We sell seasonal toys and want a Halloween flyer: a toy quadcopter inside an open, pumpkin-shaped cage with a carved face. Buyers are 14 and over. They fly it in dry rooms and on calm, dry evenings outdoors, bump it into walls and furniture, and often take turns. A second flight should not have to wait for a charge. It must read as a pumpkin from across the room, and both the body and the stalk should glow in the dark.

The handheld 2.4 GHz remote and the charging lead, which plugs into any 5 V USB port, are separate products. The drone must fit the inside of our existing carton. We design for one autumn season's sales a year.

We have moulding, press, sheet-metal, wire and woodworking shops, and a print and packing line. Contract suppliers cover electronics, castings, machined parts, foam, textiles and standard hardware.

| Need | Target or limit |
|---|---|
| Volume | 100,000 a year |
| Factory cost, without remote and charging lead | 9 US dollars at most |
| Inside of carton | 210 x 210 x 140 mm high |
| Flying mass | 105 g at most |
| Hover on one charge | 0.065 h (3.9 min) |
| Supply and mean power in hover | 3.7 V, 25.5 W |
| Brief downward pull on the fitted battery | 10 N, battery stays in |
| Crash | 70 g deceleration, still flies |
| Blocked rotor | power off within 0.5 s |
| Control range in the open | 25 m |
| Back in the air with a charged battery | 1 min, no tools |
| Face and stalk in the dark | recognisable at 5 m |

## Design

**1. How much can four small rotors lift?**

I expect the cage to take about 18 % of the thrust. At the 105 g limit each rotor would have to give 105 / 4 / 0.82 = 32 g. My estimate for a 47 mm propeller on an 8.5 mm motor is 37.5 g on a fresh cell and 33 g at half charge, so 105 g leaves almost nothing to climb with. I design for 91 g, which asks for 27.7 g a rotor. My sum of the pieces is nearer 80 g, but I keep 91 g until one is weighed.

The crash case is 0.091 x 70 x 9.81 = 62 N on whatever touches first. The same 70 g on a battery pack of about 14.6 g gives the 10 N pull.

**2. A pumpkin that comes out of a mould**

The cage has twelve lobes, with a rib on each crest (radius 90 mm) and one in each crease (86 mm). The ribs are 3 mm wide at the band and 1.1 mm thick.

- Welded wire loses. Twenty-four ribs, 168 mm long on average, in 1 mm steel weigh 4.0 m x 0.785 mm² x 7.85 g/cm³ = 25 g before any ring or hub, with at least 48 welds a piece.
- A moulded cage split front from rear loses, because the windows at the sides would face across the draw and need slides.
- Split at its widest level, both halves draw upright and the windows open along the draw. Only the face's peg holes need pins from the front.

Both halves are ABS, which is stiff, tough and takes cement.

**3. Rotors behind crests**

The arms form a plus, each ending behind a crest. An X would give 1.41 times the pitch and roll moment for the same change of thrust, but its rotors would face creases. Blade tips reach 55 + 23.5 = 78.5 mm from the centre. A plain crest rib leaves 9 mm beyond them. At the two sides I spend part of that on webs whose inner edges stand at 83 mm, which still leaves about 4 mm. In a crease such a web would be less than a millimetre deep at the blades' height.

**4. Driving each rotor**

Brushless motors would last longer, but each needs a three-phase controller. The 9 dollar limit decides for brushed coreless motors, 8.5 x 20 mm, with one transistor each and the propeller pressed straight on the 1 mm shaft. Bearings are the sleeves inside the can.

| Per rotor | Torque |
|---|---|
| Hover at 91 g, about 0.043 mN m per gram | 1.2 mN m |
| Full power, fresh cell (estimate) | 1.6 mN m |
| Board's limit, 2.8 A x 0.64 mN m/A | 1.8 mN m |

Steady running is rated at 1.1 mN m, so hover at 91 g is slightly over and the cans' heat needs testing. The rating covers about 84 g; if the cans overheat, the drone must come down to that or get other motors. Two motors and propellers turn each way, to balance torque and give yaw.

**5. One frame between two cages**

A PP frame carries the board tub, four arms, the motor pods and the battery cradle. The walls of tub and arms are 0.7 mm. Full thrust of 0.37 N acts 37 mm from the tub's wall. The keel under each arm, 1.4 x 5.4 mm, would carry that alone at 13.6 N mm / 6.8 mm³ = 2 MPa.

PP and ABS shrink differently over the 169 mm between opposite screw bosses. The frame's eyelets are therefore slots along the arms, 3.4 x 4.0 mm on 3.2 mm bosses. They locate across the arm and give 0.4 mm each way along it. The rear pair stands closer together, so the frame fits one way only. Eight screws clamp upper cage, frame and lower cage at once.

**6. Flying again without waiting**

A built-in battery would ground the drone while it charges. I put the cell in a closed pack that goes up through the open foot ring and latches to the frame. A second pack comes in a corner of the carton, because with only one the next pilot still waits; its cost counts towards the 9 dollars. Stood on end there, 20 x 26 mm in plan, it stays 116 mm from the carton's middle, and the drone reaches out 92 mm. The fitted pack lies crosswise, 21.6 mm aft, against the weight of the face: 11.5 g x 21.6 mm = 248 g mm, as much as about 3 g at the cage's front.

The 450 mAh cell is rated 30C, or 13.5 A. All four motors at their limit take 4 x 2.8 = 11.2 A, so the plug is a 15 A type. Each motor has a 3 A plug.

Each latch carries 5 N. Its barb overlaps the cradle's bar by 1.1 mm, and the arm sees about 4 MPa. The frame is weaker: I estimate lasting deformation near 12 N.

**7. Light in the stalk without a wire**

A lead to the stem would hang between the rotors and have to be plugged in when the cage closes. Instead a narrow-beam lamp stands in the middle of the board and shines through a 5 mm window into the stem's open spigot. The stem is translucent PP. Four more lamps on the board shine up through 3 mm windows in the top shell, mostly onto the hub; the face gets only what scatters from there. The stem leans over: the same horn standing upright would make the drone about 144 mm high.

**8. Control and stopping**

The 33 mm square board carries controller, 2.4 GHz radio, inertial sensor, barometer and motor switches. Its wire aerial is 31 mm, a quarter wave. A shunt reads each motor's current. The firmware cuts power after 0.2 s at the limit, when a blocked rotor has taken 2.8² x 0.45 ohm x 0.2 s = 0.7 J. A slider in the tub's floor works the power switch; its slot takes the thumb's force.

**Making**

- ABS, injection moulded: both cages, eyes, nose, mouth.
- PP, injection moulded: frame, top shell, both stem shells, battery holder and lid, slider, propellers of both hands. At 100,000 a year, moulds pay and let ribs, bosses and latches come in the same shot.
- Flight board: four-layer FR4, assembled by a contractor.
- Foam for barometer and cell: die-cut.
- Bought: motors, two cells, lamp, switch, plugs, leads, nine 1.4 x 4 and nine 1.4 x 8 tapping screws.

**Assembly**

1. Put foam and slider in the tub and screw the board over them.
2. Press in the motors, lay their leads in the hollow arms and plug them in.
3. Screw on the top shell, which caps the motors, and press on the propellers.
4. Press the stem shells together and screw them to the upper cage from below.
5. Cement eyes and nose to the upper cage, and the mouth to the lower.
6. For each of the two packs, lay cell and pad in the holder and weld on the lid.
7. Set the frame on the lower cage, close the upper cage and drive eight screws from above.
8. Latch in the pack and plug it in.

To change a motor, take off the upper cage, the propellers and the top shell.

**Check against the brief**

| Target | Verdict |
|---|---|
| 100,000 a year | To be tested: mould output not yet proven |
| 9 dollars | Not costed; brushed direct drive and the lamp on the board serve it |
| 210 x 210 x 140 mm | Met: 181 wide, 183 deep over the mouth, 127 high |
| 105 g | Met by the sum of the pieces, about 80 g; 91 g allowed until one is weighed, which must also cover whatever keeps fingers from the blades |
| 3.9 min hover, 25.5 W at 3.7 V | To be tested, marginal: 25.5 W gives 3.9 min. At 91 g each motor carries 1.2 / 0.64 = 1.88 A for its torque and about 0.08 A for friction, 7.8 A together; if the cell gives all of it, 29 W and 3.5 min. If the pulses are so quick that the current runs on through the board's diodes in between, the motors need only 0.88 V for the winding + 1.96 V back-EMF at an estimated 29,200 rpm = 2.84 V: 7.8 A x 2.84 V = 22 W and 4.5 min, before losses in board and cell. So the pulses must be that quick and the losses no more than about 3 W, or the cell must grow |
| 10 N on battery | To be tested: latches have ample margin, 4 MPa against about 30 for PP, the frame little; if it yields, the cradle's rails must grow |
| 70 g crash | To be tested, above all on the stem and the side ribs |
| Blocked rotor, 0.5 s | To be tested; set to 0.2 s |
| 25 m range | To be tested |
| 1 min change, no tools | To be tested; one pack, two latches, one plug |
| Recognisable at 5 m | To be tested, doubtful: the face has only scattered light, and the stem's orange dye absorbs much of its lamp's green. If they stay dim, the top shell needs windows toward the face, and the stem an amber lamp |

Weak spots:

- Thrust is only about 1.35 times the weight on a fresh cell and 1.2 at half charge, at 91 g. Climbs will be gentle, which I accept.
- A side rib pushed in by 4.4 mm touches a blade. This stays open: how far the crash's 62 N bends the rib must be worked out, and the rib stiffened if it gets that far.

Nor do I accept this one: the windows are about 20 mm wide at the band and admit a finger, and a hand goes in at the foot ring to plug in and switch on. The cage guards furniture better than hands. The firmware must therefore hold the rotors until the drone stands still on its feet, by the inertial sensor, and the remote arms it. Neither this nor stopping by the remote is in the design yet. A hold doesn't help once they turn: keeping fingers off the blades is missed, and the model has no finger guard. Before release the windows must keep fingers off the blades, with climb and hover tested again, because any guard takes thrust. If it took another 10 %, the rotors at half charge would lift 4 x 33 x 0.72 = 95 g, hardly more than the 91 g. Still to be worked out are gaps narrow enough for blades about 9 mm behind the ribs, and bars that are light and leave the mould upright.

design.py (build123d, millimetres) builds the pieces and their assembly, and ends with product, the parts list, where each made piece names the folder of its shop programs. Its other words: bodies: what moves as one, the first standing still; joins: how the copies of a body hold; joints: a tree, each at 0 in the pose drawn; holds_by: the pair that keeps a setting, or hand, or load; stops: copies that meet at the end of a range; cables: drawn only; order: each copy with the way it comes from, and how far; show: about six seconds of the product at work; yearly: how many are made in a year; spec: the ratings, loads, sizes and flows of such a product; drives: what moves each axis; balances: it walks, flies, swims or balances. Part 1 of 2:

FILE: design.py
"""A toy quadcopter in a lobed rib cage with a jack-o'-lantern face."""

from functools import cache
from math import atan, copysign, cos, degrees, pi, radians, sin, tan

from build123d import *


# Heights count from the split, where the two cages meet. Bearings count from the nose toward +x.
SPLIT = 50.2  # above the floor
CAGE_WALL, WALL, PP_WALL = 1.1, 0.9, 0.7  # of the cages, which take the knocks, of the mouth and of ribs, and of the mouldings in PP
DRAFT, SHUT_LEAN = 0.6, 3  # edges along which a mould's halves shut on each other lean more
LEAD_IN = 0.3
PLAY = 0.2

# Tapping screws
SCREW_D, SCREW_HEAD_D, SCREW_HEAD_H = 1.4, 2.7, 1.15
SHORT_SCREW, LONG_SCREW = 4, 8
PILOT_D, CLEAR_D, BOSS_D = 1.1, 1.6, 3.2

# Cage: twelve lobes, with a rib on each crest and in each crease
LOBES = 12
LOBE = 360 / LOBES
CREST_R, CREASE_R = 90, 86
CAGE_LEAN = 1  # of the wall where it leaves the split
UPPER_CREST = ((82, 25), (35, 90), (62, 121))  # tangent arcs: radius, and the lean at which each ends
UPPER_CREASE = ((78, 25), (31, 90), (104, 108))
LOWER_CREST = ((58, 35), (44, 80))
LOWER_CREASE = ((48, 35), (40, 80))
BAND_H, RIM_H = 5.3, 1.2  # the upper and the lower cage's share of the band
RIB_W, RIB_W_INNER, RIB_ROOT = 3, 3.6, 0.6  # at the band, at the hub, root radius; the ribs are a full wall thick so that they fill
CHIN_RIB_W = 4.6
HUB_R, HUB_TOP, HUB_H = 19, 44.5, 5
HUB_NOTCH_AT, HUB_NOTCH_W, HUB_NOTCH_H = 68, 1.2, 2.5  # in the hub's skirt
HUB_POST_H = 4.1  # under the hub; the head of the stem's rear screw sits on it
HUB_ROOT = 0.6  # radius where the skirt and the post meet the hub's underside
STUB_R, STUB_D, STUB_TOP_D = 7.8, 3.4, 3  # the stub of the clipped sprue stands on the hub and clocks the stem
FOOT_R, FOOT_W = 52, 4.5
BEAD_W, BEAD_T = 3.6, 1.6  # stiffens the foot ring from inside
WEB_R = 83  # inner edge of the webs behind the two side ribs
POST_AT, POST_R, POST_TOP_R, POST_H, POST_W = 45, 81, 84.5, 26, 2.2  # posts on the two cheek ribs
LUG_R, LUG_D, EAR_D, EAR_T = 84.6, 5.2, 4.4, 1  # a screw from above to each side of each arm
LUG_SLOT = 0.6  # eyelets and ears are slots along their arm: they locate across it, and take up how differently frame and cages shrink
LUG_SIDES = {"right": 7.3, "rear": 5.5, "left": 7.3, "front": 7.3}  # the rear pair is closer, so that the frame goes in one way only
BOSS_BOTTOM, BOSS_TOP = -4, 1.7  # the lower cage's screw bosses, which plug into the frame's eyelets
BLOCK_R, BLOCK_W, BLOCK_T, BLOCK_BOTTOM, BLOCK_TOP = 90.5, 3.4, 1.8, 1.5, 6  # blocks on the band that carry the screws' ears
KEY_W, KEY_H = 2.4, 1.3  # keys that clock the upper cage and the top shell
TAB_R, TAB_W, TAB_H, TAB_ROOT = 87.6, 2.2, 2.5, 13  # tabs that locate the rim in the band
JAW, JAW_W = ((0, 77.5), (15, 73.5), (30, 82)), 2.2  # bar behind the lower lip: bearing, radius
RIB_LUG_R, RIB_LUG_L, RIB_LUG_H = 56, 3, 2.3  # under the left rib

# Face, seen from the front: x, z. The white of the eyes is print.
FACE_T, FACE_GAP, FACE_EDGE = 1, 0.05, 0.3
PEG_D, PEG_HOLE, PEG_SEAT, PEG_PROUD = 1.5, 1.7, 2.6, 0.6
EYE, EYE_CORNER = ((10.3, 10.7), (43.3, 25), (36.3, 44.3), (9.4, 20.7)), 1
EYE_PEGS = ((21.5, 20), (20.9, 27))
EYE_PAD_R, EYE_PAD = 81.3, (3.6, 2.4)  # the rib widens round the peg holes
NOSE, NOSE_CORNER = ((-5.4, -0.1), (5.4, -0.1), (0, 15.5)), 0.6
NOSE_PAD = ((-7, 0), (7, 0), (0, 22))
NOSE_PEGS = ((0, 3), (0, 8.5))
MOUTH_OUT = ((48.7, -0.8), (47.4, -7.5), (45.2, -15.3), (41.5, -23.2), (37, -29.2), (31, -33.7), (22.3, -37), (11, -39), (0, -39.7))
MOUTH_IN = ((42, -8.5), (40.2, -14), (36.3, -20.5), (30.2, -24.6), (24, -27), (17, -28.8), (10, -29.8), (0, -30.3))
TEETH = ((6.4, -14, 0), (19.8, -12.6, 0), (30.6, -13, 0), (7, -26, 182), (19.8, -22.4, 190), (31.9, -18.8, 205))  # tip, turn
TOOTH_W, TOOTH_L, TOOTH_FLANK, TOOTH_CORNER = 4.2, 7, 12, 0.5
GUM_W, GUM_EDGE = 10, -12  # between the two front teeth
MOUTH_PROUD, MOUTH_CORNER, MOUTH_EDGE, LIP_H = 2.1, 0.8, 0.5, 1
DIMPLES, DIMPLE_W, DIMPLE_DEPTH = ((-6.6, -5), (6.6, -5)), 2.6, 1.2
MOUTH_PEGS = ((-36, -4.5), (36, -4.5), (0, -35))
TONGUE_W, TONGUE_H = 5, 7.2  # hang from the rim for the upper pegs

# Stem: x, z, radius and tilt of its sections
STEM = ((0, 0, 13.8, 0), (-0.4, 7, 12.8, 12), (-3.6, 14.5, 10.7, 32), (-9.2, 20.5, 8.5, 52), (-16.8, 24.7, 6.8, 68), (-25.6, 27, 5.5, 80), (-33.5, 27.6, 4.7, 88))
STEM_TURN = 45  # it leans to the front left
FLUTES, FLUTE_DEPTH = 8, 0.13  # depth as a share of the radius
STEM_WALL, STEM_EDGE = 0.85, 0.6  # the wall in the plane of a section
SPIGOT_D, SPIGOT_L = 8.4, 10.5  # open below, for the lamp's beam
STEM_SCREW_Y, STEM_BOSS_H = 9.5, 4.5
STEM_PINS, STEM_PIN_D, STEM_PIN_GRIP, STEM_PIN_L, STEM_PILLAR_D = (STEM[2][:2], STEM[5][:2]), 1.2, 0.09, 2.4, 2.8

# Rotors: 8520 coreless motors, propellers pressed on
ARMS = {"right": 0, "rear": 90, "left": 180, "front": 270}  # about z, from +x
HANDS = {"right": -1, "rear": 1, "left": -1, "front": 1}  # 1 turns anticlockwise, seen from above
PARKED = {"right": 0, "rear": 70, "left": 0, "front": 70}
ROTOR_R = 55
MOTOR_D, MOTOR_L, MOTOR_TOP = 8.5, 20, 7.7
SHAFT_D, SHAFT_L = 1, 6.5
MOTOR_SEAT = MOTOR_TOP - MOTOR_L
TORQUE_PER_AMP, AMP_LIMIT = 0.00064, 2.8  # N m; the flight board holds each motor to this current
GRIP = 0.1  # the crush ribs on the cans and the flats on the shafts are so tight, the bores between them as loose
CRUSH_RIB_W, CRUSH_RIB_L = 1, 2.8
PROP_D, PROP_PITCH, PROP_HUB_D, PROP_HUB_H, PROP_BORE_L = 47, 25, 4.3, 6.3, 5
PROP_Z = MOTOR_TOP + SHAFT_L - PROP_BORE_L
BLADE = ((1, 3), (4, 5), (8, 8.6), (12, 10.2), (16, 10.2), (19.5, 8.8), (22, 6.4), (PROP_D / 2, 3))  # radius, chord
BLADE_Z, BLADE_T, BLADE_CAMBER, BLADE_STEEPEST = 4, 0.75, 0.06, 32
BLADE_EDGE, BLADE_BEVEL = 0.3, 0.5  # both edges are bevelled down to this land, over this width

# Frame and top shell
SEAM, BELLY = 3.2, -2.1
FLOOR = BELLY + PP_WALL
BODY_W, BODY_CORNER, BODY_TOP, BODY_EDGE = 36, 5, 12, 1.6
ARM_W, ARM_ROOT_TOP, ARM_END_TOP = 6, 9.7, 6.5
POD_D, POD_END_D, POD_BOTTOM, POD_LEDGE_D = 10.3, 8.5, -17.3, 7
SLIT_W, SLIT_TOP = 1, -3  # the slit widens down to the motor's ledge, so that the mould can shut in it
GROOVE_W, GROOVE_REACH = 2.3, 5.6  # for the motor's leads
CAP_D, CAP_HOLE_D, CAP_WINDOW_W, CAP_WINDOW_R, CAP_WINDOW_Z = POD_D, 2.4, 2.4, 3.4, 6.3
CAP_PAD_W, CAP_PAD_R, CAP_PAD_TOP = 3, 5.8, 5.5
CAP_SCREW_R, CAP_BOSS_H = ROTOR_R + 7.8, 4.2
FORK_ROOT, FORK_W = (ROTOR_R + 1.5, 3.9), 1.2
KEEL_T, KEEL_BOTTOM, KEEL_RUN_OUT = 1.4, -7.5, 22  # ribs under the tub carry the arms' and the cradle's bending across it
TUB_VENTS = ((-10, -3.5, 3.5, 12), (1.5, 8.5, 6.5, 12), (-10, -3.5, -15.5, -11.5))  # x from, to, y from, to
SHELL_VENT, SHELL_VENT_H = (4, 13), 1  # a slit in the front wall, over the seam: x from, to
SHELL_KEY_Y = -9  # on the left wall
LIGHT_D, BEAM_D = 3, 5  # windows over the board's lamps, and over the one that lights the stem

# Flight board
BOARD_W, BOARD_CORNER, BOARD_T, BOARD_Z = 33, 4, 0.8, 1.2
BOARD_TOP = BOARD_Z + BOARD_T
# Molex Pico-EZmate 78171 (3 A): pitch, width, length behind and ahead of its origin, height, height of the leads
EZMATE = dict(pitch=1.2, width=4.2, behind=2, ahead=2.5, height=1.55, leads=0.9)
# A30 (15 A): pitch, length, width, height, hole, height with the plug in
A30 = dict(pitch=3, length=6.5, width=3.4, height=6, hole=1.2, mated=11.5)
SOCKET_WALL, SOCKET_FLOOR, SOCKET_PIN_L, PLUG_GRIP = 0.45, 1, 2, 0.04
MOTOR_SOCKET_R, BATTERY_SOCKET_AT, SOCKET_SCREWS = 13, (9.2, -13), 4.2  # a screw close to each side of the socket takes the push on its plug
BOARD_SCREWS = ((-13, -13), (13, 13), *((BATTERY_SOCKET_AT[0] + way * SOCKET_SCREWS, BATTERY_SOCKET_AT[1]) for way in (-1, 1)))
BOARD_PIN = (-13, 13)
LIGHTS = ((-9.5, -8), (9.5, -8), (-9.5, 14.8), (9.5, 14.8))
LAMP_D, LAMP_H, LAMP_FLANGE_D, LAMP_FLANGE_H, LAMP_LEGS, LAMP_PITCH, LAMP_HOLE = 3, 5.2, 3.8, 1, 1.8, 2.54, 0.9  # T-1 lamp with clipped legs, under the stem
AERIAL_AT, AERIAL_HOLE, AERIAL_L = (-14.6, 9.6), 0.6, 31  # a quarter wave at 2.4 GHz
BARO_AT, FOAM_W, FOAM_T, FOAM_CORNER = (5.5, -4), 5, 2.5, 1  # the foam is pushed into a fence, and presses on the barometer's lid

# Power switch under the board, worked from below by a slider in the tub's floor
SWITCH_AT, SWITCH_PEGS, SWITCH_PEG_D = (-5.7, -1.8), ((-1.5, -0.33), (1.5, -0.33)), 0.9  # C&K PCM12
SWITCH_BODY, SWITCH_KNOB, SWITCH_TRAVEL = (6.7, 2.6, 1.4), (1.3, 1.5, 0.8), 1.5
SLIDER_L, SLIDER_W, SLIDER_PRONG = 11, 6, 1.4
SLIDER_AT = (SWITCH_AT[0], SWITCH_AT[1] - 5)  # the middle of its travel
THUMB_L, THUMB_W, THUMB_BOTTOM, RIDGES, RIDGE_H = 6, 4, KEEL_BOTTOM - 1.5, 3, 0.5  # it stands clear of the keels

# Battery: a 701844 pouch cell with its protection board, shut in a pack that latches to the frame from below.
# It lies aft, against the weight of the face.
CELL_L, CELL_W, CELL_T, CELL_Y = 46, 18, 7, 21.6
CELL_PLAY, CELL_END_PLAY, CELL_SWELL = 0.4, 0.7, 1.4  # room to each side, at each end and above
PAD, PAD_CORNER = (30, 12, 2), 1  # foam that holds the cell down and gives as it swells
HOLDER_BOTTOM = -19
CELL_Z = HOLDER_BOTTOM + PP_WALL
HOLDER_TOP = CELL_Z + CELL_T + CELL_SWELL
LID_TOP, LID_LIP = HOLDER_TOP + PP_WALL, 0.8
HOLDER_VENTS, HOLDER_VENT = (-12, -4, 4, 12), (5, 12)
LEADS_X, LEADS_Z = 20.5, -13  # where the leads leave the pack's front wall
LATCH_X, LATCH_W, LATCH_T, LATCH_GAP, LATCH_STOP = 27.2, 9, 1.3, 1.2, 0.6  # a finger presses each latch in, as far as a stop on the lid
LATCH_ROOT, LATCH_FOOT_W = HOLDER_BOTTOM + LATCH_T, 12  # the latch narrows from its root up
HOOK_Z, BARB, BARB_LAND, BARB_IN = SEAM + 0.1, 1.2, 0.5, 30  # the barbs lie square on the cradle's end bars
RAIL_Y, RAIL_T, BAR_T = 6.5, 1, 1.2  # the cradle: a rail to each side of the cell's middle, and a bar at each end
SEAT_X, SEAT_L, PILOT_H, PILOT_RAMP = 20.9, 3, 3, 2.2  # the cradle's posts, and the lid's pilots that enter them

MOTOR_WIRE, BATTERY_WIRE, AERIAL_WIRE = 0.7, 1.5, 0.5  # AWG 28 (the size that the plugs bear 3 A with), 22 and 32

UP = (Align.CENTER, Align.CENTER, Align.MIN)
DOWN = (Align.CENTER, Align.CENTER, Align.MAX)
SLOPE, SHUT_SLOPE = tan(radians(DRAFT)), tan(radians(SHUT_LEAN))


# Shapes that several pieces use

def polar(r, bearing, z=0):
    return Vector(r * sin(radians(bearing)), -r * cos(radians(bearing)), z)


def outline(corners, radius=0):
    with BuildSketch() as sketch:
        Polygon(*corners, align=None)
        if radius:
            fillet(sketch.vertices(), radius)
    return sketch.sketch


def oblong(x0, x1, y0, y1, radius=0):
    return outline(((x0, y0), (x1, y0), (x1, y1), (x0, y1)), radius)


def discs(places, d):
    with BuildSketch() as sketch:
        with Locations(*places):
            Circle(d / 2)
    return sketch.sketch


def tapered(sketch, z0, z1, draft=DRAFT):
    """The sketch, laid at z0 and drawn to z1, narrowing by the draft."""
    (face,) = sketch.faces()
    if face.normal_at().Z * (z1 - z0) < 0:
        face = -face
    return Solid.extrude_taper(face.moved(Pos(0, 0, z0)), (0, 0, z1 - z0), draft)


def wedge(x0, x1, y0, y1, tip, root):
    """A block with this plan at its tip, which grows toward its root by the lean of a shut-off."""
    grown = abs(root - tip) * SHUT_SLOPE
    return tapered(oblong(x0 - grown, x1 + grown, y0 - grown, y1 + grown), root, tip, SHUT_LEAN)


def turned(profile, at=(0, 0)):
    """The profile (r, z), closed on its upright axis and revolved."""
    with BuildPart() as body:
        revolve(Plane.XZ * outline([(0, profile[0][1]), *profile, (0, profile[-1][1])]), Axis.Z)
    return body.part.solid().moved(Pos(*at))


def slotted(profile, at=(0, 0)):
    """The profile (r, z), led round a slot along x."""
    with BuildPart() as body:
        add(turned(profile, (LUG_SLOT / 2, 0)))
        split(bisect_by=Plane.YZ.offset(LUG_SLOT / 2))
        extrude(body.faces().sort_by(Axis.X)[0], LUG_SLOT / 2)
        mirror(about=Plane.YZ)
    return body.part.solid().moved(Pos(*at))


def pilot(at, mouth, end):
    """A tapping screw's hole, with its lead-in and draft."""
    r, taper = PILOT_D / 2, abs(end - mouth) / 2 * SLOPE
    return turned(((r + LEAD_IN, mouth), (r + taper, mouth + copysign(LEAD_IN, end - mouth)), (r - taper, end)), at)


def frontal(sketch, y0=-100, y1=-55):
    """The sketch (x, z), drawn through the front of the cage."""
    with BuildPart() as prism:
        extrude(Plane.XZ.offset(-y0) * sketch, y1 - y0, dir=(0, 1, 0))
    return prism.part


def on_arms(*shapes):
    return [shape.rotate(Axis.Z, turn) for turn in ARMS.values() for shape in shapes]


def at_both_ends(shape):
    return [shape, shape.rotate(Axis.Z, 180)]


def lug_places():
    return [Rot(0, 0, turn) * Pos(LUG_R, way * LUG_SIDES[name]) for name, turn in ARMS.items() for way in (-1, 1)]


def stem_screw_places():
    return [Rot(0, 0, STEM_TURN) * Pos(0, way * STEM_SCREW_Y) for way in (-1, 1)]


# Cage

@cache
def meridian(start_r, arcs, inset=0):
    """A rib's line as (r, distance from the split), inset from the cage's outside."""
    with BuildLine() as line:
        lean = CAGE_LEAN
        at = Vector(start_r - inset * cos(radians(lean)), -inset * sin(radians(lean)))
        for radius, end in arcs:
            at = JernArc(at, (-sin(radians(lean)), cos(radians(lean))), radius - inset, end - lean) @ 1
            lean = end
    return line.wire()


def crest_height(r, inset):
    return meridian(CREST_R, UPPER_CREST, inset).intersect(Edge.make_line((r, 0), (r, 100)))[0].Y


@cache
def pumpkin(side, inset=0):
    """The lobed body above (1) or below (-1) the split."""
    crest = meridian(CREST_R, UPPER_CREST if side > 0 else LOWER_CREST, inset)
    crease = meridian(CREASE_R, UPPER_CREASE if side > 0 else LOWER_CREASE, inset)
    steps = 14 if side > 0 else 9
    rings = []
    for k in range(steps + 1):
        high, low = crest @ (k / steps), crease @ (k / steps)
        if k == 0 or (side > 0 and k == steps):
            z = HUB_TOP - inset if k else 0
            high, low = Vector(high.X, z), Vector(low.X, z)
        rings.append(Wire([Edge.make_three_point_arc(polar(low.X, LOBE * (n - 0.5), side * low.Y), polar(high.X, LOBE * n, side * high.Y),
                                                     polar(low.X, LOBE * (n + 0.5), side * low.Y)) for n in range(LOBES)]))
    end = [Face(rings[-1])] if side > 0 else Shell.make_loft([rings[-1], Vertex(0, 0, -low.Y)], ruled=True).faces()
    return Solid(Shell([Face(rings[0]), *Shell.make_loft(rings).faces(), *end])).fix()


def rib_flank(bearing, width, r):
    """A point on a rib's flank, in plan. The rib widens toward the hub, against what the draft takes from it."""
    flare = (RIB_W_INNER - RIB_W) * (CREST_R - r) / (CREST_R - HUB_R)
    return polar(r, bearing) + polar(copysign(abs(width) + flare, width) / 2, bearing + 90)


def window(inner_edge, widths, z0, z1, outer_edge=None):
    """The opening between two ribs, from z0 on and widening by the draft. The inner edge is a list of (bearing, radius), the outer one just the radii at its two ends."""
    grown = abs(z1 - z0) * SLOPE
    (b0, r0), *between, (b1, r1) = inner_edge
    first, last = widths[0] - 2 * grown, 2 * grown - widths[1]
    far0, far1 = outer_edge or (CREST_R + 6, CREST_R + 6)
    prism = tapered(outline([rib_flank(b0, first, r0 - grown), rib_flank(b0, first, far0), rib_flank(b1, last, far1), rib_flank(b1, last, r1 - grown),
                             *(polar(r - grown, b) for b, r in between)]), z1, z0)
    if outer_edge:
        return prism
    roots = [e for e in prism.edges().group_by(Axis.Z)[0 if z1 > z0 else -1] if max((e @ 0).length, (e @ 1).length) > CREST_R > min((e @ 0).length, (e @ 1).length)]
    return prism.fillet(RIB_ROOT, roots)


def upper_windows():
    step = LOBE / 2
    plain = window(((0, HUB_R), (step, HUB_R)), (RIB_W, RIB_W), BAND_H, HUB_TOP + 12)
    with BuildPart() as face_pads:
        add(frontal(outline(NOSE_PAD), y1=-80))
        for bearing in (-step, step):
            for z in (0, HUB_TOP):
                with BuildSketch(Plane(polar(EYE_PAD_R, bearing, z), x_dir=polar(1, bearing), z_dir=(0, 0, 1))):
                    Ellipse(EYE_PAD[0] - z * SLOPE, EYE_PAD[1] - z * SLOPE)
            loft()
    all_round = [plain.rotate(Axis.Z, n * step) for n in range(-2, 2 * LOBES - 2)]
    return [opening - face_pads.part for opening in all_round[:4]] + all_round[4:]


def foot_opening(grown=0):
    """Inside the foot ring. It widens a little from the feet up to the arches, so that the mould can shut in it"""
    return turned([(FOOT_R + grown + rise * SHUT_SLOPE, rise - SPLIT) for rise in (-2, SPLIT / 2)])


def lower_windows():
    step, ring, floor = LOBE / 2, FOOT_R + FOOT_W, -SPLIT - 2
    plain = window(((0, ring), (step, ring)), (RIB_W, RIB_W), -RIM_H, floor)
    x, half = MOUTH_PEGS[1][0], TONGUE_W / 2
    with BuildPart() as behind_mouth:
        add(window([(b, r + JAW_W / 2) for b, r in JAW], (CHIN_RIB_W, RIB_W), -RIM_H, floor))
        add(frontal(outline(((x - half, -TONGUE_H), (x + half, -TONGUE_H), (x + half + 1, 0), (x - half - 1, 0))), y1=-75), mode=Mode.SUBTRACT)
        for (b0, r0), (b1, r1), width in zip(JAW, JAW[1:], (CHIN_RIB_W, RIB_W)):
            add(window(((b0, ring), (b1, ring)), (width, RIB_W), -RIM_H, floor, (r0 - JAW_W / 2, r1 - JAW_W / 2)))
        mirror(about=Plane.YZ)
    return [*behind_mouth.solids(), *(plain.rotate(Axis.Z, n * step) for n in range(2, 2 * LOBES - 2)), foot_opening()]


def web(line, edge_r, side, bearing):
    """A fin behind the rib that follows the line, with an upright inner edge."""
    with BuildPart() as fin:
        with BuildSketch(Plane.XZ):
            with BuildLine():
                add(line)
                Polyline(line @ 1, ((line @ 1).X, (line @ 0).Y), line @ 0)
            make_face()
        extrude(amount=RIB_W, both=True)
        half = WALL / 2 + SPLIT * SLOPE
        add(tapered(oblong(edge_r - SPLIT * SLOPE, CREST_R + 5, -half, half), SPLIT, 0), mode=Mode.INTERSECT)
        if side < 0:
            mirror(about=Plane.XY, mode=Mode.REPLACE)
    return fin.part.rotate(Axis.Z, bearing - 90)


def cheek_post(bearing):
    line = meridian(CREASE_R, UPPER_CREASE, CAGE_WALL / 2)
    back = [line.position_at(z, PositionMode.LENGTH) for z in range(POST_H + 2, 5, -4)]
    with BuildPart() as post:
        with BuildSketch(Plane.XZ):
            Polygon(*back, (CREASE_R - 0.4, BAND_H - 1), (CREASE_R, POST_H / 2), (POST_TOP_R, POST_H - 1), (POST_TOP_R - 1.5, POST_H), align=None)
        extrude(amount=POST_W, both=True)
        add(tapered(oblong(POST_R - 5, CREST_R, -POST_W / 2, POST_W / 2), 0, 2 * POST_H), mode=Mode.INTERSECT)
    return post.part.rotate(Axis.Z, bearing - 90)


def screw_block():
    """A block on the band, and the ear behind it that lies on the frame's eyelet."""
    face = BLOCK_R - LUG_R
    with BuildPart() as block:
        with BuildSketch(Plane.XY.offset(SEAM)):
            Circle(EAR_D / 2)
            Rectangle(face - BLOCK_T / 2, BLOCK_W - PLAY, align=(Align.MIN, Align.CENTER))
            SlotCenterToCenter(LUG_SLOT, CLEAR_D, mode=Mode.SUBTRACT)
        extrude(amount=EAR_T)
        add(tapered(oblong(face - BLOCK_T, face, -BLOCK_W / 2, BLOCK_W / 2), BLOCK_BOTTOM, BLOCK_TOP))
    return block.part


def screw_lug():
    """A lug on the rim, and its boss that plugs into the frame's eyelet."""
    r = BOSS_D / 2
    with BuildPart() as lug:
        with BuildSketch():
            Circle(LUG_D / 2)
            Rectangle(LUG_D, LUG_D, align=(Align.MIN, Align.CENTER))
        extrude(amount=-RIM_H)
        add(turned(((r - LEAD_IN, BOSS_TOP), (r - 0.02, BOSS_TOP - LEAD_IN), (r, 0), (r, -RIM_H), (r - 0.05, BOSS_BOTTOM))))
        add(pilot((0, 0), BOSS_TOP, BOSS_BOTTOM), mode=Mode.SUBTRACT)
    return lug.part


def key(y0, y1, root, way, play=0):
    """A tongue in a wall that lies between y0 and y1, with a lead-in; with play, the notch for it."""
    half, tip = KEY_W / 2 + play, root + way * (KEY_H + play)
    return frontal(outline(((-half, root), (half, root), (half, tip - way * LEAD_IN), (half - LEAD_IN, tip), (LEAD_IN - half, tip), (-half, tip - way * LEAD_IN))), y0, y1)


def sprue_stub():
    """Clipped level with the tops of the ribs."""
    crown = (meridian(CREST_R, UPPER_CREST[:2]) @ 1).Y
    return turned(((STUB_D / 2, HUB_TOP), (STUB_TOP_D / 2, crown)), (STUB_R, 0)).rotate(Axis.Z, STEM_TURN)


UPPER_PEGS = (*NOSE_PEGS, *((way * x, z) for x, z in EYE_PEGS for way in (-1, 1)))


def peg_holes(places):
    return frontal(discs(places, PEG_HOLE), -110, -65).solids()


def make_upper_cage():
    crest, crease = meridian(CREST_R, UPPER_CREST[:2], CAGE_WALL / 2), meridian(CREASE_R, UPPER_CREASE[:2], CAGE_WALL / 2)
    foot, under, root = HUB_TOP - HUB_H, HUB_TOP - CAGE_WALL, HUB_TOP - CAGE_WALL / 2
    with BuildPart() as skirt:
        outer, inner = HUB_R - 0.7, HUB_R - 0.7 - WALL
        with BuildSketch(Plane.XZ) as section:
            Polygon((inner, foot), (outer, foot), (outer + 0.05, root), (inner - WALL, root), (inner - WALL, under), (inner - 0.05, under), align=None)
            fillet(section.vertices().sort_by_distance((inner, under))[0], HUB_ROOT)
        revolve(axis=Axis.Z)
        with Locations(Rot(0, 0, HUB_NOTCH_AT) * Pos(0, -HUB_R, foot)):
            Box(HUB_NOTCH_W, HUB_H, HUB_NOTCH_H, align=UP, mode=Mode.SUBTRACT)
    with BuildPart() as post:
        r = BOSS_D / 2
        add(turned(((r + WALL, root), (r + WALL, under), (r + 0.05, under), (r, under - HUB_POST_H))))
        fillet(post.edges().filter_by(GeomType.CIRCLE).group_by(Axis.Z)[1].sort_by(SortBy.RADIUS)[0], HUB_ROOT)
    seat = (SPIGOT_D + PLAY) / 2
    hub_holes = [turned(((seat + LEAD_IN, HUB_TOP), (seat, HUB_TOP - LEAD_IN), (seat, under))),
                 *(place * turned(((CLEAR_D / 2, HUB_TOP), (CLEAR_D / 2, under), (CLEAR_D / 2 + 0.05, under - HUB_POST_H))) for place in stem_screw_places())]
    with BuildPart() as rib_lug:
        inner, outer, bottom = RIB_LUG_R - RIB_LUG_L / 2, RIB_LUG_R + RIB_LUG_L / 2, crest_height(RIB_LUG_R, CAGE_WALL) - RIB_LUG_H
        with BuildSketch(Plane.XZ):
            Polygon((-outer, bottom), (-inner, bottom), (-inner, crest_height(inner, CAGE_WALL / 2)), (-outer, crest_height(outer, CAGE_WALL / 2)), align=None)
        extrude(amount=WALL / 2, both=True)
    block = screw_block()
    webs = [web(line, r, 1, way * bearing) for line, r, bearing in ((crest, WEB_R, 90), (crease, POST_R, POST_AT)) for way in (-1, 1)]
    with BuildPart() as cage:
        add(pumpkin(1))
        add([pumpkin(1, CAGE_WALL), *upper_windows(), *peg_holes(UPPER_PEGS), key(CREASE_R, BLOCK_R, 0, 1, PLAY)], mode=Mode.SUBTRACT)
        add([skirt.part, stem_screw_places()[1] * post.part, sprue_stub(), *webs, rib_lug.part, cheek_post(-POST_AT), cheek_post(POST_AT),
             *(place * block for place in lug_places())])
        add(hub_holes, mode=Mode.SUBTRACT)
    return cage.part


def make_lower_cage():
    lug = screw_lug()
    with BuildPart() as lugs:
        add([place * lug for place in lug_places()])
        add(pumpkin(-1, CAGE_WALL / 2).fuse(Solid.make_cylinder(CREST_R, SEAM)), mode=Mode.INTERSECT)
    with BuildPart() as tab:
        outer = CREST_R - CAGE_WALL - PLAY
        with BuildSketch(Plane.XZ):
            Polygon((TAB_R, TAB_H), (outer - LEAD_IN, TAB_H), (outer - 0.05, TAB_H - 2 * LEAD_IN), (outer, 0), (outer + CAGE_WALL / 2, 0),
                    (outer + CAGE_WALL / 2, -TAB_ROOT / 3), (TAB_R - PLAY, -TAB_ROOT), align=None)
        extrude(amount=TAB_W, both=True)
        add(tapered(oblong(TAB_R - 1, CREST_R + 1, -TAB_W / 2, TAB_W / 2), -TAB_ROOT, TAB_H), mode=Mode.INTERSECT)
    with BuildPart() as bead:
        with BuildSketch(Plane.XY.offset(-SPLIT)):
            Circle(FOOT_R + LEAD_IN + BEAD_W)
        extrude(amount=SPLIT / 2)
        add(foot_opening(LEAD_IN), mode=Mode.SUBTRACT)
        add(pumpkin(-1, CAGE_WALL / 2), mode=Mode.INTERSECT)
        add(pumpkin(-1, BEAD_T), mode=Mode.SUBTRACT)
    crest = meridian(CREST_R, LOWER_CREST, CAGE_WALL / 2)
    with BuildPart() as cage:
        add(pumpkin(-1))
        add([pumpkin(-1, CAGE_WALL), *lower_windows(), *peg_holes(MOUTH_PEGS)], mode=Mode.SUBTRACT)
        add([bead.part, web(crest, WEB_R, -1, -90), web(crest, WEB_R, -1, 90), *lugs.solids(), key(CREST_R - CAGE_WALL + 0.02, CREST_R - 0.05, 0, 1),
             *on_arms(tab.part.rotate(Axis.Z, -LOBE), tab.part.rotate(Axis.Z, LOBE))])
    return cage.part


# Face

@cache
def envelope(proud):
    """The front half of the round body that lies so far outside the crests; the face plates follow it."""
    upper, lower = meridian(CREST_R, UPPER_CREST[:2], -proud), meridian(CREST_R, LOWER_CREST, -proud)
    shares = [k / 10 for k in range(1, 11)]
    points = [((lower @ s).X, -(lower @ s).Y) for s in reversed(shares)] + [(CREST_R + proud, 0)] + [((upper @ s).X, (upper @ s).Y) for s in shares]
    with BuildPart() as body:
        with BuildSketch(Plane.XZ):
            with BuildLine():
                Spline(points)
                Polyline(points[-1], (0, points[-1][1]), (0, points[0][1]), points[0])
            make_face()
        revolve(axis=Axis.Z, revolution_arc=-180)
    return body.part


def plate(sketch, front, back, edge=0):
    """What the sketch covers of the envelope's skin, between two distances from the crests, with its front edge rounded."""
    with BuildPart() as skin:
        add(frontal(sketch))
        add(envelope(front), mode=Mode.INTERSECT)
        add(envelope(back), mode=Mode.SUBTRACT)
        if edge:
            fillet(skin.faces().sort_by(SortBy.AREA)[-2:].sort_by(Axis.Y)[0].edges(), edge)
    return skin.part


def pegs(places, side, root, seated=True):
    """Pegs from inside a face plate through the cage's wall; their seats bear on the cage."""
    with BuildPart() as studs:
        if seated:
            add(frontal(discs(places, PEG_SEAT), y1=-70))
            add(pumpkin(side), mode=Mode.SUBTRACT)
        for x, z in places:
            inside = min(point.Y for point, _ in pumpkin(side, CAGE_WALL).find_intersection_points(Axis((x, 0, z), (0, -1, 0))))
            peg = turned(((PEG_D / 2 - LEAD_IN, 0), (PEG_D / 2, LEAD_IN), (PEG_D / 2, 15)))
            add(Pos(x, inside + PEG_PROUD, z) * Rot(90, 0, 0) * peg)
        add(envelope(root), mode=Mode.INTERSECT)
    return studs.part


@cache
def make_right_eye():
    with BuildPart() as eye:
        add(plate(outline(EYE, EYE_CORNER), FACE_GAP + FACE_T, FACE_GAP, FACE_EDGE))
        add(pegs(EYE_PEGS, 1, FACE_T / 2))
    return eye.part


def make_left_eye():
    with BuildPart() as eye:
        add(make_right_eye())
        mirror(about=Plane.YZ, mode=Mode.REPLACE)
    return eye.part


def make_nose():
    with BuildPart() as nose:
        add(plate(outline(NOSE, NOSE_CORNER), FACE_GAP + FACE_T, FACE_GAP, FACE_EDGE))
        add(pegs(NOSE_PEGS, 1, FACE_T / 2, seated=False))
    return nose.part


def smile(half, inset=0):
    """A grin with a straight upper edge, inset from both of its edges."""
    through = [Vector(p) for p in (*half, *((-x, z) for x, z in half[-2::-1]))]
    line = Edge.make_spline(through)
    between = [p + line.tangent_at(p).rotate(Axis.Z, -90) * inset for p in through[1:-1]]
    with BuildSketch() as sketch:
        with BuildLine():
            curve = Spline(through[0] + (-inset, -inset), *between, through[-1] + (inset, -inset))
            Line(curve @ 1, curve @ 0)
        make_face()
    return sketch.sketch


def make_mouth():
    root = TOOTH_W / 2 + TOOTH_L * tan(radians(TOOTH_FLANK))
    tooth = outline(((-TOOTH_W / 2, 0), (TOOTH_W / 2, 0), (root, TOOTH_L), (-root, TOOTH_L)), TOOTH_CORNER)
    with BuildSketch() as face:
        add(smile(MOUTH_OUT))
        fillet(face.vertices(), MOUTH_CORNER)
    with BuildSketch() as opening:
        add(smile(MOUTH_IN))
        with Locations(*(Pos(way * x, z) * Rot(0, 0, way * turn) for x, z, turn in TEETH for way in (-1, 1))):
            add(tooth, mode=Mode.SUBTRACT)
        with Locations((0, GUM_EDGE)):
            Rectangle(GUM_W, TOOTH_L, align=(Align.CENTER, Align.MIN), mode=Mode.SUBTRACT)
    with BuildSketch() as hollow:  # behind the bars and the teeth; a lip stays along both edges
        add(smile(MOUTH_OUT, WALL))
        add(smile(MOUTH_IN, -WALL), mode=Mode.SUBTRACT)
        add(smile(MOUTH_IN, PLAY))
        with Locations(*DIMPLES):
            Rectangle(DIMPLE_W + 2 * WALL, DIMPLE_W + 2 * WALL + 1.5, mode=Mode.SUBTRACT)
    with BuildSketch() as dimples:
        with Locations(*DIMPLES):
            Rectangle(DIMPLE_W, DIMPLE_W)
    with BuildPart() as mouth:
        add(plate(face.sketch, MOUTH_PROUD, MOUTH_PROUD - WALL - LIP_H, MOUTH_EDGE))
        add(frontal(opening.sketch), mode=Mode.SUBTRACT)
        add([plate(hollow.sketch, MOUTH_PROUD - WALL, -1), plate(dimples.sketch, MOUTH_PROUD + 1, MOUTH_PROUD - DIMPLE_DEPTH)], mode=Mode.SUBTRACT)
        add(pegs(MOUTH_PEGS, -1, MOUTH_PROUD - WALL / 2))
    return mouth.part


# Stem: two shells that part at y = 0, standing on z = 0

@cache
def stem_body(inset=0):
    """The rear half of the fluted horn, inset from its outside."""
    sections, ends = [], []
    for k, (x, z, r, tilt) in enumerate(STEM):
        across, along = Vector(cos(radians(tilt)), 0, sin(radians(tilt))), Vector(-sin(radians(tilt)), 0, cos(radians(tilt)))
        inward = along * {0: 1, len(STEM) - 1: -1}.get(k, 0)
        if inward.length:
            ends.append(Plane(Vector(x, 0, z) + inward * inset, z_dir=inward - Vector(0, SLOPE, 0)))
        points = []
        for n in range(-2, 2 * FLUTES + 3):
            turn = pi * n / (2 * FLUTES)
            reach = r * (1 - FLUTE_DEPTH * (1 - cos(FLUTES * turn)) / 2) - inset
            points.append(Vector(x, reach * sin(turn), z) + across * reach * cos(turn) - inward * PLAY)
        sections.append(Wire([Edge.make_spline(points, parameters=list(range(len(points)))), Edge.make_line(points[-1], points[0])]))
    with BuildPart() as body:
        add(Solid.make_loft(sections))
        for plane in (Plane.ZX, *ends):
            split(bisect_by=plane)
        if not inset:
            tip = body.faces().filter_by(GeomType.PLANE).sort_by(Axis.X)[0]
            fillet(tip.edges().sort_by(SortBy.LENGTH)[-1], STEM_EDGE)
    return body.part


def foot_holes():
    """The spigot's bore, and the hole for the stub on the hub."""
    bore, stub = SPIGOT_D / 2 - STEM_WALL, (STUB_D + PLAY) / 2
    return [turned(((bore, 2 * WALL), (bore, -SPIGOT_L))), turned(((stub, 2 * WALL), (stub, LEAD_IN), (stub + LEAD_IN, 0), (stub + LEAD_IN, -PLAY)), (STUB_R, 0))]


@cache
def stem_shell():
    with BuildPart() as spigot:
        add(turned(((SPIGOT_D / 2, WALL / 2), (SPIGOT_D / 2, 2 * LEAD_IN - SPIGOT_L), (SPIGOT_D / 2 - LEAD_IN, -SPIGOT_L))))
        split(bisect_by=Plane.ZX)
    with BuildPart() as bosses:
        reach = STEM[0][2] + 2
        grown = reach * SLOPE
        add([tapered(discs([pin], STEM_PILLAR_D + 2 * grown), -reach, 0) for pin in STEM_PINS])
        add(tapered(oblong(-BOSS_D / 2 - grown, BOSS_D / 2 + grown, -1, STEM_BOSS_H + grown), -reach, BOSS_D / 2 - STEM_SCREW_Y))
    with BuildPart() as inside:
        add(bosses.part.rotate(Axis.X, 90))
        add(stem_body(WALL / 2), mode=Mode.INTERSECT)
    with BuildPart() as shell:
        add(stem_body())
        add(stem_body(STEM_WALL), mode=Mode.SUBTRACT)
        add([spigot.part, inside.part])
        add([*foot_holes(), stem_pilot()], mode=Mode.SUBTRACT)
    return shell.part


def stem_pilot():
    return pilot((0, STEM_SCREW_Y), 0, STEM_BOSS_H - 0.7)


def make_rear_stem():
    with BuildPart() as shell:
        add(stem_shell())
        r = (STEM_PIN_D - STEM_PIN_GRIP) / 2
        socket = turned(((r + LEAD_IN, 0), (r, LEAD_IN), (r, STEM_PIN_L + LEAD_IN))).rotate(Axis.X, -90)
        add([Pos(x, 0, z) * socket for x, z in STEM_PINS], mode=Mode.SUBTRACT)
    return shell.part


def make_front_stem():
    with BuildPart() as shell:
        add(stem_shell())
        mirror(about=Plane.XZ, mode=Mode.REPLACE)
        r = STEM_PIN_D / 2
        pin = turned(((r, 0), (r, STEM_PIN_L - PLAY), (r - PLAY, STEM_PIN_L))).rotate(Axis.X, -90)
        add([Pos(x, 0, z) * pin for x, z in STEM_PINS])
    return shell.part


# Frame, top shell and switch slider

def body_plan(inset=0):
    half = BODY_W / 2 - inset
    return oblong(-half, half, -half, half, BODY_CORNER - inset)


def arm_plan(inset=0):
    return oblong(BODY_W / 2 - 2, ROTOR_R, inset - ARM_W / 2, ARM_W / 2 - inset)


def floor_window(at, length, width):
    return tapered(Pos(*at) * oblong(-length / 2, length / 2, -width / 2, width / 2, LEAD_IN), 0, BELLY)


def shell_key(play=0):
    return Pos(0, SHELL_KEY_Y) * key(BODY_W / 2 - PP_WALL - play, BODY_W / 2 + play, SEAM, -1, play).rotate(Axis.Z, 90)


def rail(y, x0, x1, bottom=BELLY):
    return tapered(oblong(x0, x1, y - RAIL_T / 2, y + RAIL_T / 2), SEAM, bottom)


def rear_rail():
    """It runs through the rear arm, under the motor's leads."""
    return rail(CELL_Y + RAIL_Y, -SEAT_X, SEAT_X)


def cradle():
    """At each end a loop for the battery pack's latch, and a post that bears on its lid and takes its pilot."""
    bar, back, half = LATCH_X + PLAY / 2, SEAT_X - RAIL_T, RAIL_Y + RAIL_T / 2
    with BuildPart() as end:
        add(tapered(oblong(bar, bar + BAR_T, -half, half), SEAM, BELLY))
        add(tapered(oblong(back, SEAT_X, -half, half), SEAM, LID_TOP))
        for y in (-RAIL_Y, RAIL_Y):
            add([rail(y, back, bar + BAR_T), rail(y, back, SEAT_X + SEAT_L, LID_TOP)])
        with BuildSketch(Plane.XZ):
            Polygon((bar, BELLY + 2 * LEAD_IN), (bar, BELLY), (bar + 2 * LEAD_IN, BELLY), align=None)
        extrude(amount=RAIL_Y - RAIL_T / 2, both=True, mode=Mode.SUBTRACT)
    return [rail(CELL_Y - RAIL_Y, -SEAT_X, SEAT_X, KEEL_BOTTOM), rear_rail(), *(Pos(0, CELL_Y) * one for one in at_both_ends(end.part))]


def keel():
    """From the middle of the tub along an arm."""
    wall = BODY_W / 2
    with BuildPart() as rib:
        with BuildSketch(Plane.XZ):
            Polygon((0, FLOOR), (0, KEEL_BOTTOM), (wall + 2, KEEL_BOTTOM), (wall + KEEL_RUN_OUT, BELLY), (wall + KEEL_RUN_OUT, FLOOR), align=None)
        extrude(amount=KEEL_T, both=True)
        add(tapered(oblong(-1, ROTOR_R, -KEEL_T / 2, KEEL_T / 2), FLOOR, KEEL_BOTTOM), mode=Mode.INTERSECT)
    return rib.part


def crush_ribs(end, way):
    """Four short ribs, with lead-ins, that grip one end of a motor's can."""
    crest, back, tip = (MOTOR_D - GRIP) / 2, POD_D / 2, end + way * CRUSH_RIB_L
    with BuildPart() as rib:
        with BuildSketch(Plane.XZ):
            Polygon((crest, end), (back, end), (back, tip), (crest + PLAY, tip), (crest, tip - way * 2 * LEAD_IN), align=None)
        extrude(amount=CRUSH_RIB_W, both=True)
        add(tapered(oblong(crest, POD_D, -CRUSH_RIB_W / 2, CRUSH_RIB_W / 2), end, tip), mode=Mode.INTERSECT)
    return [Pos(ROTOR_R, 0) * Rot(0, 0, 45) * one for one in on_arms(rib.part)]


@cache
def frame_rooms():
    """All that is open toward the top shell: tub, wire channels, motor bores, screw holes."""
    with BuildPart() as tub:
        add(tapered(body_plan(PP_WALL), SEAM, FLOOR))
        add([turned(((BOSS_D / 2 + 0.05, FLOOR), (BOSS_D / 2, BOARD_Z)), at) for at in BOARD_SCREWS], mode=Mode.SUBTRACT)
        add(turned(((1.2, FLOOR), (1.1, BOARD_Z)), BOARD_PIN), mode=Mode.SUBTRACT)
        with BuildSketch(Plane((*BARO_AT, FLOOR))):
            for grown, mode in ((PP_WALL - PLAY, Mode.ADD), (-PLAY, Mode.SUBTRACT)):
                RectangleRounded(FOAM_W + 2 * grown, FOAM_W + 2 * grown, FOAM_CORNER + grown, mode=mode)
        extrude(amount=WALL, mode=Mode.SUBTRACT)
        r = (CLEAR_D - PLAY) / 2
        add(turned(((r, BOARD_Z), (r, SEAM - LEAD_IN), (r - LEAD_IN, SEAM)), BOARD_PIN), mode=Mode.SUBTRACT)
    with BuildPart() as arm:
        seat = (MOTOR_D + GRIP) / 2
        mouth = seat + (SEAM - MOTOR_SEAT) * SLOPE
        add(turned(((mouth + LEAD_IN, SEAM), (mouth, SEAM - LEAD_IN), (seat, MOTOR_SEAT),
                    (POD_LEDGE_D / 2, MOTOR_SEAT), (POD_LEDGE_D / 2 - (MOTOR_SEAT - POD_BOTTOM) * SHUT_SLOPE, POD_BOTTOM)), (ROTOR_R, 0)))
        add(crush_ribs(MOTOR_SEAT, 1), mode=Mode.SUBTRACT)
        add(tapered(arm_plan(PP_WALL), SEAM, FLOOR))
        add(tapered(oblong(ROTOR_R - GROOVE_REACH - PLAY, ROTOR_R, -GROOVE_W / 2 - PLAY, GROOVE_W / 2 + PLAY), 0, POD_BOTTOM))
    eyelet = slotted(((CLEAR_D / 2, SEAM), (CLEAR_D / 2, BOSS_TOP)))
    with BuildPart() as rooms:
        add([tub.part, *on_arms(arm.part, pilot((CAP_SCREW_R, 0), SEAM, SEAM - CAP_BOSS_H)), *(place * eyelet for place in lug_places()), shell_key(PLAY),
             floor_window(BATTERY_SOCKET_AT, A30["width"] + 1, A30["length"] + 1), floor_window(SLIDER_AT, THUMB_L + SWITCH_TRAVEL, THUMB_W + 2 * PLAY),
             *(pilot(at, BOARD_Z, BELLY) for at in BOARD_SCREWS), *(tapered(oblong(*vent, 1), 0, BELLY) for vent in TUB_VENTS)])
        y, half = CELL_Y + RAIL_Y, WALL / 2
        add(tapered(oblong(-ARM_W, ARM_W, y - half, y + half), FLOOR, SEAM), mode=Mode.SUBTRACT)
    return rooms.part


def pod_slits():
    """To both sides of a pod, beside the motor's can."""
    slit = wedge(-SLIT_W / 2, SLIT_W / 2, (MOTOR_D + GRIP) / 2, POD_D, SLIT_TOP, MOTOR_SEAT)
    return [Pos(ROTOR_R, 0) * one for one in at_both_ends(slit)]


@cache
def frame_arm(lug_side):
    """An arm along +x, with its motor pod and the fork that reaches the band."""
    with BuildPart() as fork:
        root, end = Vector(FORK_ROOT), Vector(LUG_R, lug_side)
        side = (end - root).normalized().rotate(Axis.Z, 90) * FORK_W / 2
        add(tapered(outline((root - side, end - side, end + side, root + side)), SEAM, BELLY))
        run = LUG_R - LUG_D - root.X
        with BuildSketch(Plane.XZ):
            Polygon((root.X + 2, BELLY), (root.X + run, 0), (CREST_R, 0), (CREST_R, BELLY), align=None)
        extrude(amount=2 * lug_side, both=True, mode=Mode.SUBTRACT)
        add(slotted(((LUG_D / 2, SEAM), (LUG_D / 2 - 0.05, 0)), (LUG_R, lug_side)))
        seat = (BOSS_D + PLAY) / 2
        add(slotted(((seat + LEAD_IN, 0), (seat, LEAD_IN), (seat, BOSS_TOP)), (LUG_R, lug_side)), mode=Mode.SUBTRACT)
        mirror(about=Plane.XZ)
    with BuildPart() as arm:
        add(tapered(arm_plan(), SEAM, BELLY))
        add(turned(((POD_D / 2, SEAM), (POD_D / 2 - (SEAM - MOTOR_SEAT) * SLOPE, MOTOR_SEAT), (POD_END_D / 2, POD_BOTTOM)), (ROTOR_R, 0)))
        half = GROOVE_W / 2 + PP_WALL + PLAY
        add(tapered(oblong(ROTOR_R - GROOVE_REACH - PP_WALL - PLAY, ROTOR_R - 2, -half, half), 0, -POD_BOTTOM).mirror(Plane.XY))
        add(turned(((BOSS_D / 2, SEAM), (BOSS_D / 2 - 0.05, SEAM - CAP_BOSS_H)), (CAP_SCREW_R, 0)))
        add(tapered(oblong(ROTOR_R, CAP_SCREW_R, -WALL / 2, WALL / 2), SEAM, SEAM - CAP_BOSS_H + PLAY))
        add(fork.part)
        half = SLIT_W / 2 + (SLIT_TOP - MOTOR_SEAT) * SHUT_SLOPE + (MOTOR_SEAT - POD_BOTTOM) * SLOPE
        add([*pod_slits(), tapered(oblong(ROTOR_R - half, ROTOR_R + half, -POD_D, POD_D), POD_BOTTOM, MOTOR_SEAT)], mode=Mode.SUBTRACT)
    return arm.part


def make_frame():
    with BuildPart() as frame:
        add([tapered(body_plan(), SEAM, BELLY), *(frame_arm(LUG_SIDES[name]).rotate(Axis.Z, turn) for name, turn in ARMS.items()), *on_arms(keel()), *cradle()])
        add(frame_rooms(), mode=Mode.SUBTRACT)
    return frame.part


def sloping_arm(inset):
    with BuildPart() as arm:
        add(tapered(arm_plan(inset), SEAM, BODY_TOP))
        fall = (ARM_ROOT_TOP - ARM_END_TOP) / (ROTOR_R - BODY_W / 2)
        split(bisect_by=Plane((BODY_W / 2, 0, ARM_ROOT_TOP - inset), z_dir=(-fall, 0, -1)))
        fillet(arm.faces().sort_by(Axis.Z)[-1].edges().sort_by(SortBy.LENGTH)[-2:], BODY_EDGE - inset)
    return arm.part


def housing(inset):
    with BuildPart() as box:
        add(tapered(body_plan(inset), SEAM, BODY_TOP - inset))
        fillet(box.edges().group_by(Axis.Z)[-1], BODY_EDGE - inset)
    return box.part


@cache
def shell_rooms():
    with BuildPart() as cap:
        r = (MOTOR_D + GRIP) / 2
        add(turned(((r + 0.05 + LEAD_IN, SEAM), (r + 0.05, SEAM + LEAD_IN), (r, MOTOR_TOP)), (ROTOR_R, 0)))
        add(crush_ribs(MOTOR_TOP, -1), mode=Mode.SUBTRACT)
    with BuildPart() as rooms:
        add([housing(PP_WALL), *on_arms(sloping_arm(PP_WALL), cap.part), tapered(oblong(*SHELL_VENT, -BODY_W / 2 - 1, 2 - BODY_W / 2), SEAM, SEAM + SHELL_VENT_H)])
    return rooms.part


def make_top_shell():
    top = MOTOR_TOP + WALL
    with BuildPart() as cap:
        add(turned(((CAP_D / 2, SEAM), (CAP_D / 2 - 0.1, top)), (ROTOR_R, 0)))
        fillet(cap.edges().sort_by(Axis.Z)[-1], 0.5)
        add(tapered(oblong(ROTOR_R - CAP_PAD_W / 2, ROTOR_R + CAP_PAD_W / 2, -CAP_PAD_R, CAP_PAD_R), SEAM, CAP_PAD_TOP))
        with BuildSketch(Plane.XY.offset(SEAM)):
            SlotCenterPoint((CAP_SCREW_R - 2, 0), (CAP_SCREW_R, 0), EAR_D)
            with Locations((CAP_SCREW_R, 0)):
                Circle(CLEAR_D / 2, mode=Mode.SUBTRACT)
        extrude(amount=WALL)
        with BuildSketch(Plane((ROTOR_R, 0, CAP_WINDOW_Z))):
            Circle(CAP_HOLE_D / 2)
            with PolarLocations(CAP_WINDOW_R, 3, -90, 270):
                Rectangle(CAP_D / 2, CAP_WINDOW_W, align=(Align.MIN, Align.CENTER))
        extrude(amount=top, mode=Mode.SUBTRACT)
    with BuildPart() as arm:
        add(sloping_arm(0))
        add(cap.part)
    with BuildPart() as shell:
        add([housing(0), *on_arms(arm.part)])
        add(shell_rooms(), mode=Mode.SUBTRACT)
        add(shell_key())
        with BuildSketch(Plane.XY.offset(BODY_TOP)):
            Circle(BEAM_D / 2)
            add(discs(LIGHTS, LIGHT_D))
        extrude(amount=-2 * WALL, mode=Mode.SUBTRACT)
    return shell.part


def thumb_room():
    x, back = THUMB_L / 2 - WALL, SLIDER_W / 2 - SLIDER_PRONG - PP_WALL
    return tapered(oblong(-x, x, WALL - THUMB_W / 2, back), FLOOR + PP_WALL, THUMB_BOTTOM + PP_WALL)

def make_switch_slider():
    """It lies between the tub's floor and the board. The ends of its slot stop it, so that the switch doesn't take the thumb's force."""
    plate, top = FLOOR + PP_WALL, BOARD_Z - PLAY
    with BuildPart() as slider:
        with Locations((0, 0, FLOOR)):
            Box(SLIDER_L, SLIDER_W, PP_WALL, align=UP)
        with Locations(*((way * (SLIDER_L - WALL) / 2, 0, plate) for way in (-1, 1))):
            Box(WALL, SLIDER_W, top - plate, align=UP)
        gap = (SWITCH_KNOB[0] + PLAY / 2) / 2
        with BuildSketch(Plane.XZ.offset(-SLIDER_W / 2)):
            Polygon((gap, plate), (gap + WALL, plate), (gap + WALL, top), (gap + LEAD_IN, top), (gap, top - LEAD_IN), align=None)
            mirror(about=Plane.YZ)
        extrude(amount=SLIDER_PRONG)
        with Locations((0, SLIDER_W / 2 - SLIDER_PRONG, plate)):
            Box(2 * (gap + WALL), PP_WALL, top - plate, align=(Align.CENTER, Align.MAX, Align.MIN))
        add(tapered(oblong(-THUMB_L / 2, THUMB_L / 2, -THUMB_W / 2, THUMB_W / 2, LEAD_IN), FLOOR, THUMB_BOTTOM))
        with BuildSketch(Plane.XZ):
            with Locations((0, THUMB_BOTTOM)):
                with GridLocations(THUMB_L / RIDGES, 0, RIDGES, 1):
                    Trapezoid(3 * RIDGE_H, RIDGE_H, 50, rotation=180, align=(Align.CENTER, Align.MIN))
        extrude(amount=THUMB_W / 2 - 2 * LEAD_IN, both=True)
        add(thumb_room(), mode=Mode.SUBTRACT)
    return slider.part


# Battery pack, about the middle of the cell

def bay_plan(grown=0):
    x, y = CELL_L / 2 + CELL_END_PLAY + grown, CELL_W / 2 + CELL_PLAY + grown
    return oblong(-x, x, -y, y, max(LEAD_IN + grown, 0))


def leads_notch(bottom, play=0, draft=DRAFT):
    half, wall = BATTERY_WIRE + play, -CELL_W / 2 - CELL_PLAY
    return tapered(oblong(LEADS_X - half, LEADS_X + half, wall - PP_WALL - play, wall + PLAY + play), HOLDER_TOP, bottom, draft)


def holder_room():
    return tapered(bay_plan(), HOLDER_TOP, CELL_Z).fuse(leads_notch(LEADS_Z - BATTERY_WIRE / 2, 2 * PLAY, SHUT_LEAN))


def latch_face(z, inset=0):
    """A point (x, z) on a latch's outer face, which leans out by the draft, or so far inside it."""
    return LATCH_X - inset + (z - HOOK_Z) * SLOPE, z


def latch_width(x0, x1, top):
    """All that lies between a latch's flanks, from its root up."""
    return tapered(oblong(x0, x1, -LATCH_W / 2, LATCH_W / 2), LATCH_ROOT, top, SHUT_LEAN)


def latch_foot_width(x0, x1):
    """All that lies between the flanks of a latch's foot, which go on up the end wall as a pad."""
    return wedge(x0, x1, -LATCH_FOOT_W / 2, LATCH_FOOT_W / 2, HOLDER_BOTTOM, HOLDER_TOP)


def latch():
    """A spring arm that rises from a foot beside the end wall. Its barb has a ramp above and a square face below."""
    wall, root, beyond = CELL_L / 2 + CELL_END_PLAY + PP_WALL / 2, LATCH_ROOT, LATCH_X + 3 * BARB
    tip = HOOK_Z + BARB_LAND + (BARB + LATCH_T / 2) / tan(radians(BARB_IN))
    pad, _ = latch_face(HOLDER_TOP, LATCH_T + LATCH_GAP)
    with BuildPart() as flanks:
        add(latch_foot_width(wall - 1, beyond))
        extrude(Plane.XY.offset(root) * oblong(pad + LATCH_GAP / 2, 2 * beyond, -CELL_W, CELL_W), tip - root, mode=Mode.SUBTRACT)
        add(latch_width(wall, beyond, tip + PLAY))
    with BuildPart() as arm:
        with BuildSketch(Plane.XZ) as side:
            Polygon((wall, HOLDER_BOTTOM), latch_face(HOLDER_BOTTOM), (LATCH_X, HOOK_Z), (LATCH_X + BARB, HOOK_Z), (LATCH_X + BARB, HOOK_Z + BARB_LAND),
                    (LATCH_X - LATCH_T / 2, tip), latch_face(tip, LATCH_T), latch_face(root, LATCH_T), (pad + (HOLDER_TOP - root) * SLOPE, root),
                    (pad, HOLDER_TOP), (wall, HOLDER_TOP), align=None)
            fillet(side.vertices().filter_by_position(Axis.Y, root - PLAY, root + PLAY), LEAD_IN)
        extrude(amount=LATCH_W, both=True)
        add(flanks.part, mode=Mode.INTERSECT)
    return arm.part


def make_battery_holder():
    with BuildPart() as holder:
        add(tapered(bay_plan(PP_WALL), HOLDER_TOP, HOLDER_BOTTOM))
        add(at_both_ends(latch()))
        add(holder_room(), mode=Mode.SUBTRACT)
        with BuildSketch(Plane.XY.offset(HOLDER_BOTTOM)):
            with Locations(*((x, 0) for x in HOLDER_VENTS)):
                RectangleRounded(*HOLDER_VENT, 1.5)
        extrude(amount=2 * WALL, mode=Mode.SUBTRACT)
    return holder.part


def make_battery_lid():
    """Its lip locates it in the holder, and a tongue grips the leads."""
    slack = PLAY / 2 - (SEAM - LID_TOP) * SLOPE
    face, half = SEAT_X + slack, RAIL_Y - RAIL_T / 2 - slack
    with BuildPart() as guide:
        foot, shoulder = oblong(face, face + RAIL_T, -half, half), LID_TOP + PILOT_H - PILOT_RAMP
        extrude(Plane.XY.offset(LID_TOP) * foot, shoulder - LID_TOP)
        loft([Plane.XY.offset(shoulder) * foot, Plane.XY.offset(LID_TOP + PILOT_H) * oblong(face + RAIL_T / 2, face + RAIL_T - 0.03, PILOT_RAMP - half, half - PILOT_RAMP)])
    with BuildPart() as lid:
        with BuildSketch(Plane.XY.offset(HOLDER_TOP)):
            add(bay_plan(PP_WALL))
            Rectangle(2 * (LATCH_X - LATCH_T - LATCH_STOP), LATCH_W)
        extrude(amount=PP_WALL)
        with BuildSketch(Plane.XY.offset(HOLDER_TOP)):
            add(bay_plan(-0.02))
            add(bay_plan(-PP_WALL), mode=Mode.SUBTRACT)
        extrude(amount=-LID_LIP)
        add([leads_notch(LEADS_Z + BATTERY_WIRE / 2), *at_both_ends(guide.part)])
    return lid.part


def make_battery_pad():
    with BuildPart() as pad:
        with BuildSketch():
            RectangleRounded(*PAD[:2], PAD_CORNER)
        extrude(amount=PAD[2])
    return pad.part


# Propellers

def blade_line(r, chord, hand, lift=0, inset=0):
    """The camber line of the blade's section at radius r, from its trailing edge over its crown to its leading edge; lifted, and inset from both edges."""
    angle = radians(min(degrees(atan(PROP_PITCH / (2 * pi * r))), BLADE_STEEPEST))
    y, z, reach = hand * chord / 2 * cos(angle), chord / 2 * sin(angle), 1 - 2 * inset / chord
    return [Vector(r, share * y, BLADE_Z + share * z + BLADE_CAMBER * chord * (1 - share**2) + lift / cos(angle)) for share in (-reach, 0, reach)]


def propeller(hand):
    sections = []
    for r, chord in BLADE:
        upper, lower = (blade_line(r, chord, hand, way * BLADE_T / 2, BLADE_BEVEL) for way in (1, -1))
        top, bottom = (blade_line(r, chord, hand, way * BLADE_EDGE / 2) for way in (1, -1))
        trailing, leading = (Wire.make_polygon([upper[end], top[end], bottom[end], lower[end]], close=False).edges() for end in (0, 2))
        sections.append(Wire([Edge.make_spline(upper), *leading, Edge.make_spline(lower[::-1]), *trailing]))
    blade = Solid.make_loft(sections)
    r, flats = PROP_HUB_D / 2, (SHAFT_D - GRIP) / 2
    with BuildPart() as prop:
        add(turned(((r - 0.1, 0), (r, BLADE_Z - 1.4), (r, BLADE_Z + 1.4), (r - LEAD_IN, PROP_HUB_H))))
        add([blade, blade.rotate(Axis.Z, 180)])
        with BuildSketch():
            Circle((SHAFT_D + GRIP) / 2)
            RegularPolygon(flats, 3, major_radius=False, mode=Mode.INTERSECT)
        extrude(amount=PROP_BORE_L, mode=Mode.SUBTRACT)
        add(turned(((SHAFT_D / 2 + LEAD_IN, 0), (SHAFT_D / 2 - GRIP, LEAD_IN + GRIP))), mode=Mode.SUBTRACT)
    return prop.part


def make_clockwise_propeller():
    return propeller(-1)


def make_anticlockwise_propeller():
    return propeller(1)


# Flight board and the barometer's foam

def board_plan():
    return oblong(-BOARD_W / 2, BOARD_W / 2, -BOARD_W / 2, BOARD_W / 2, BOARD_CORNER)
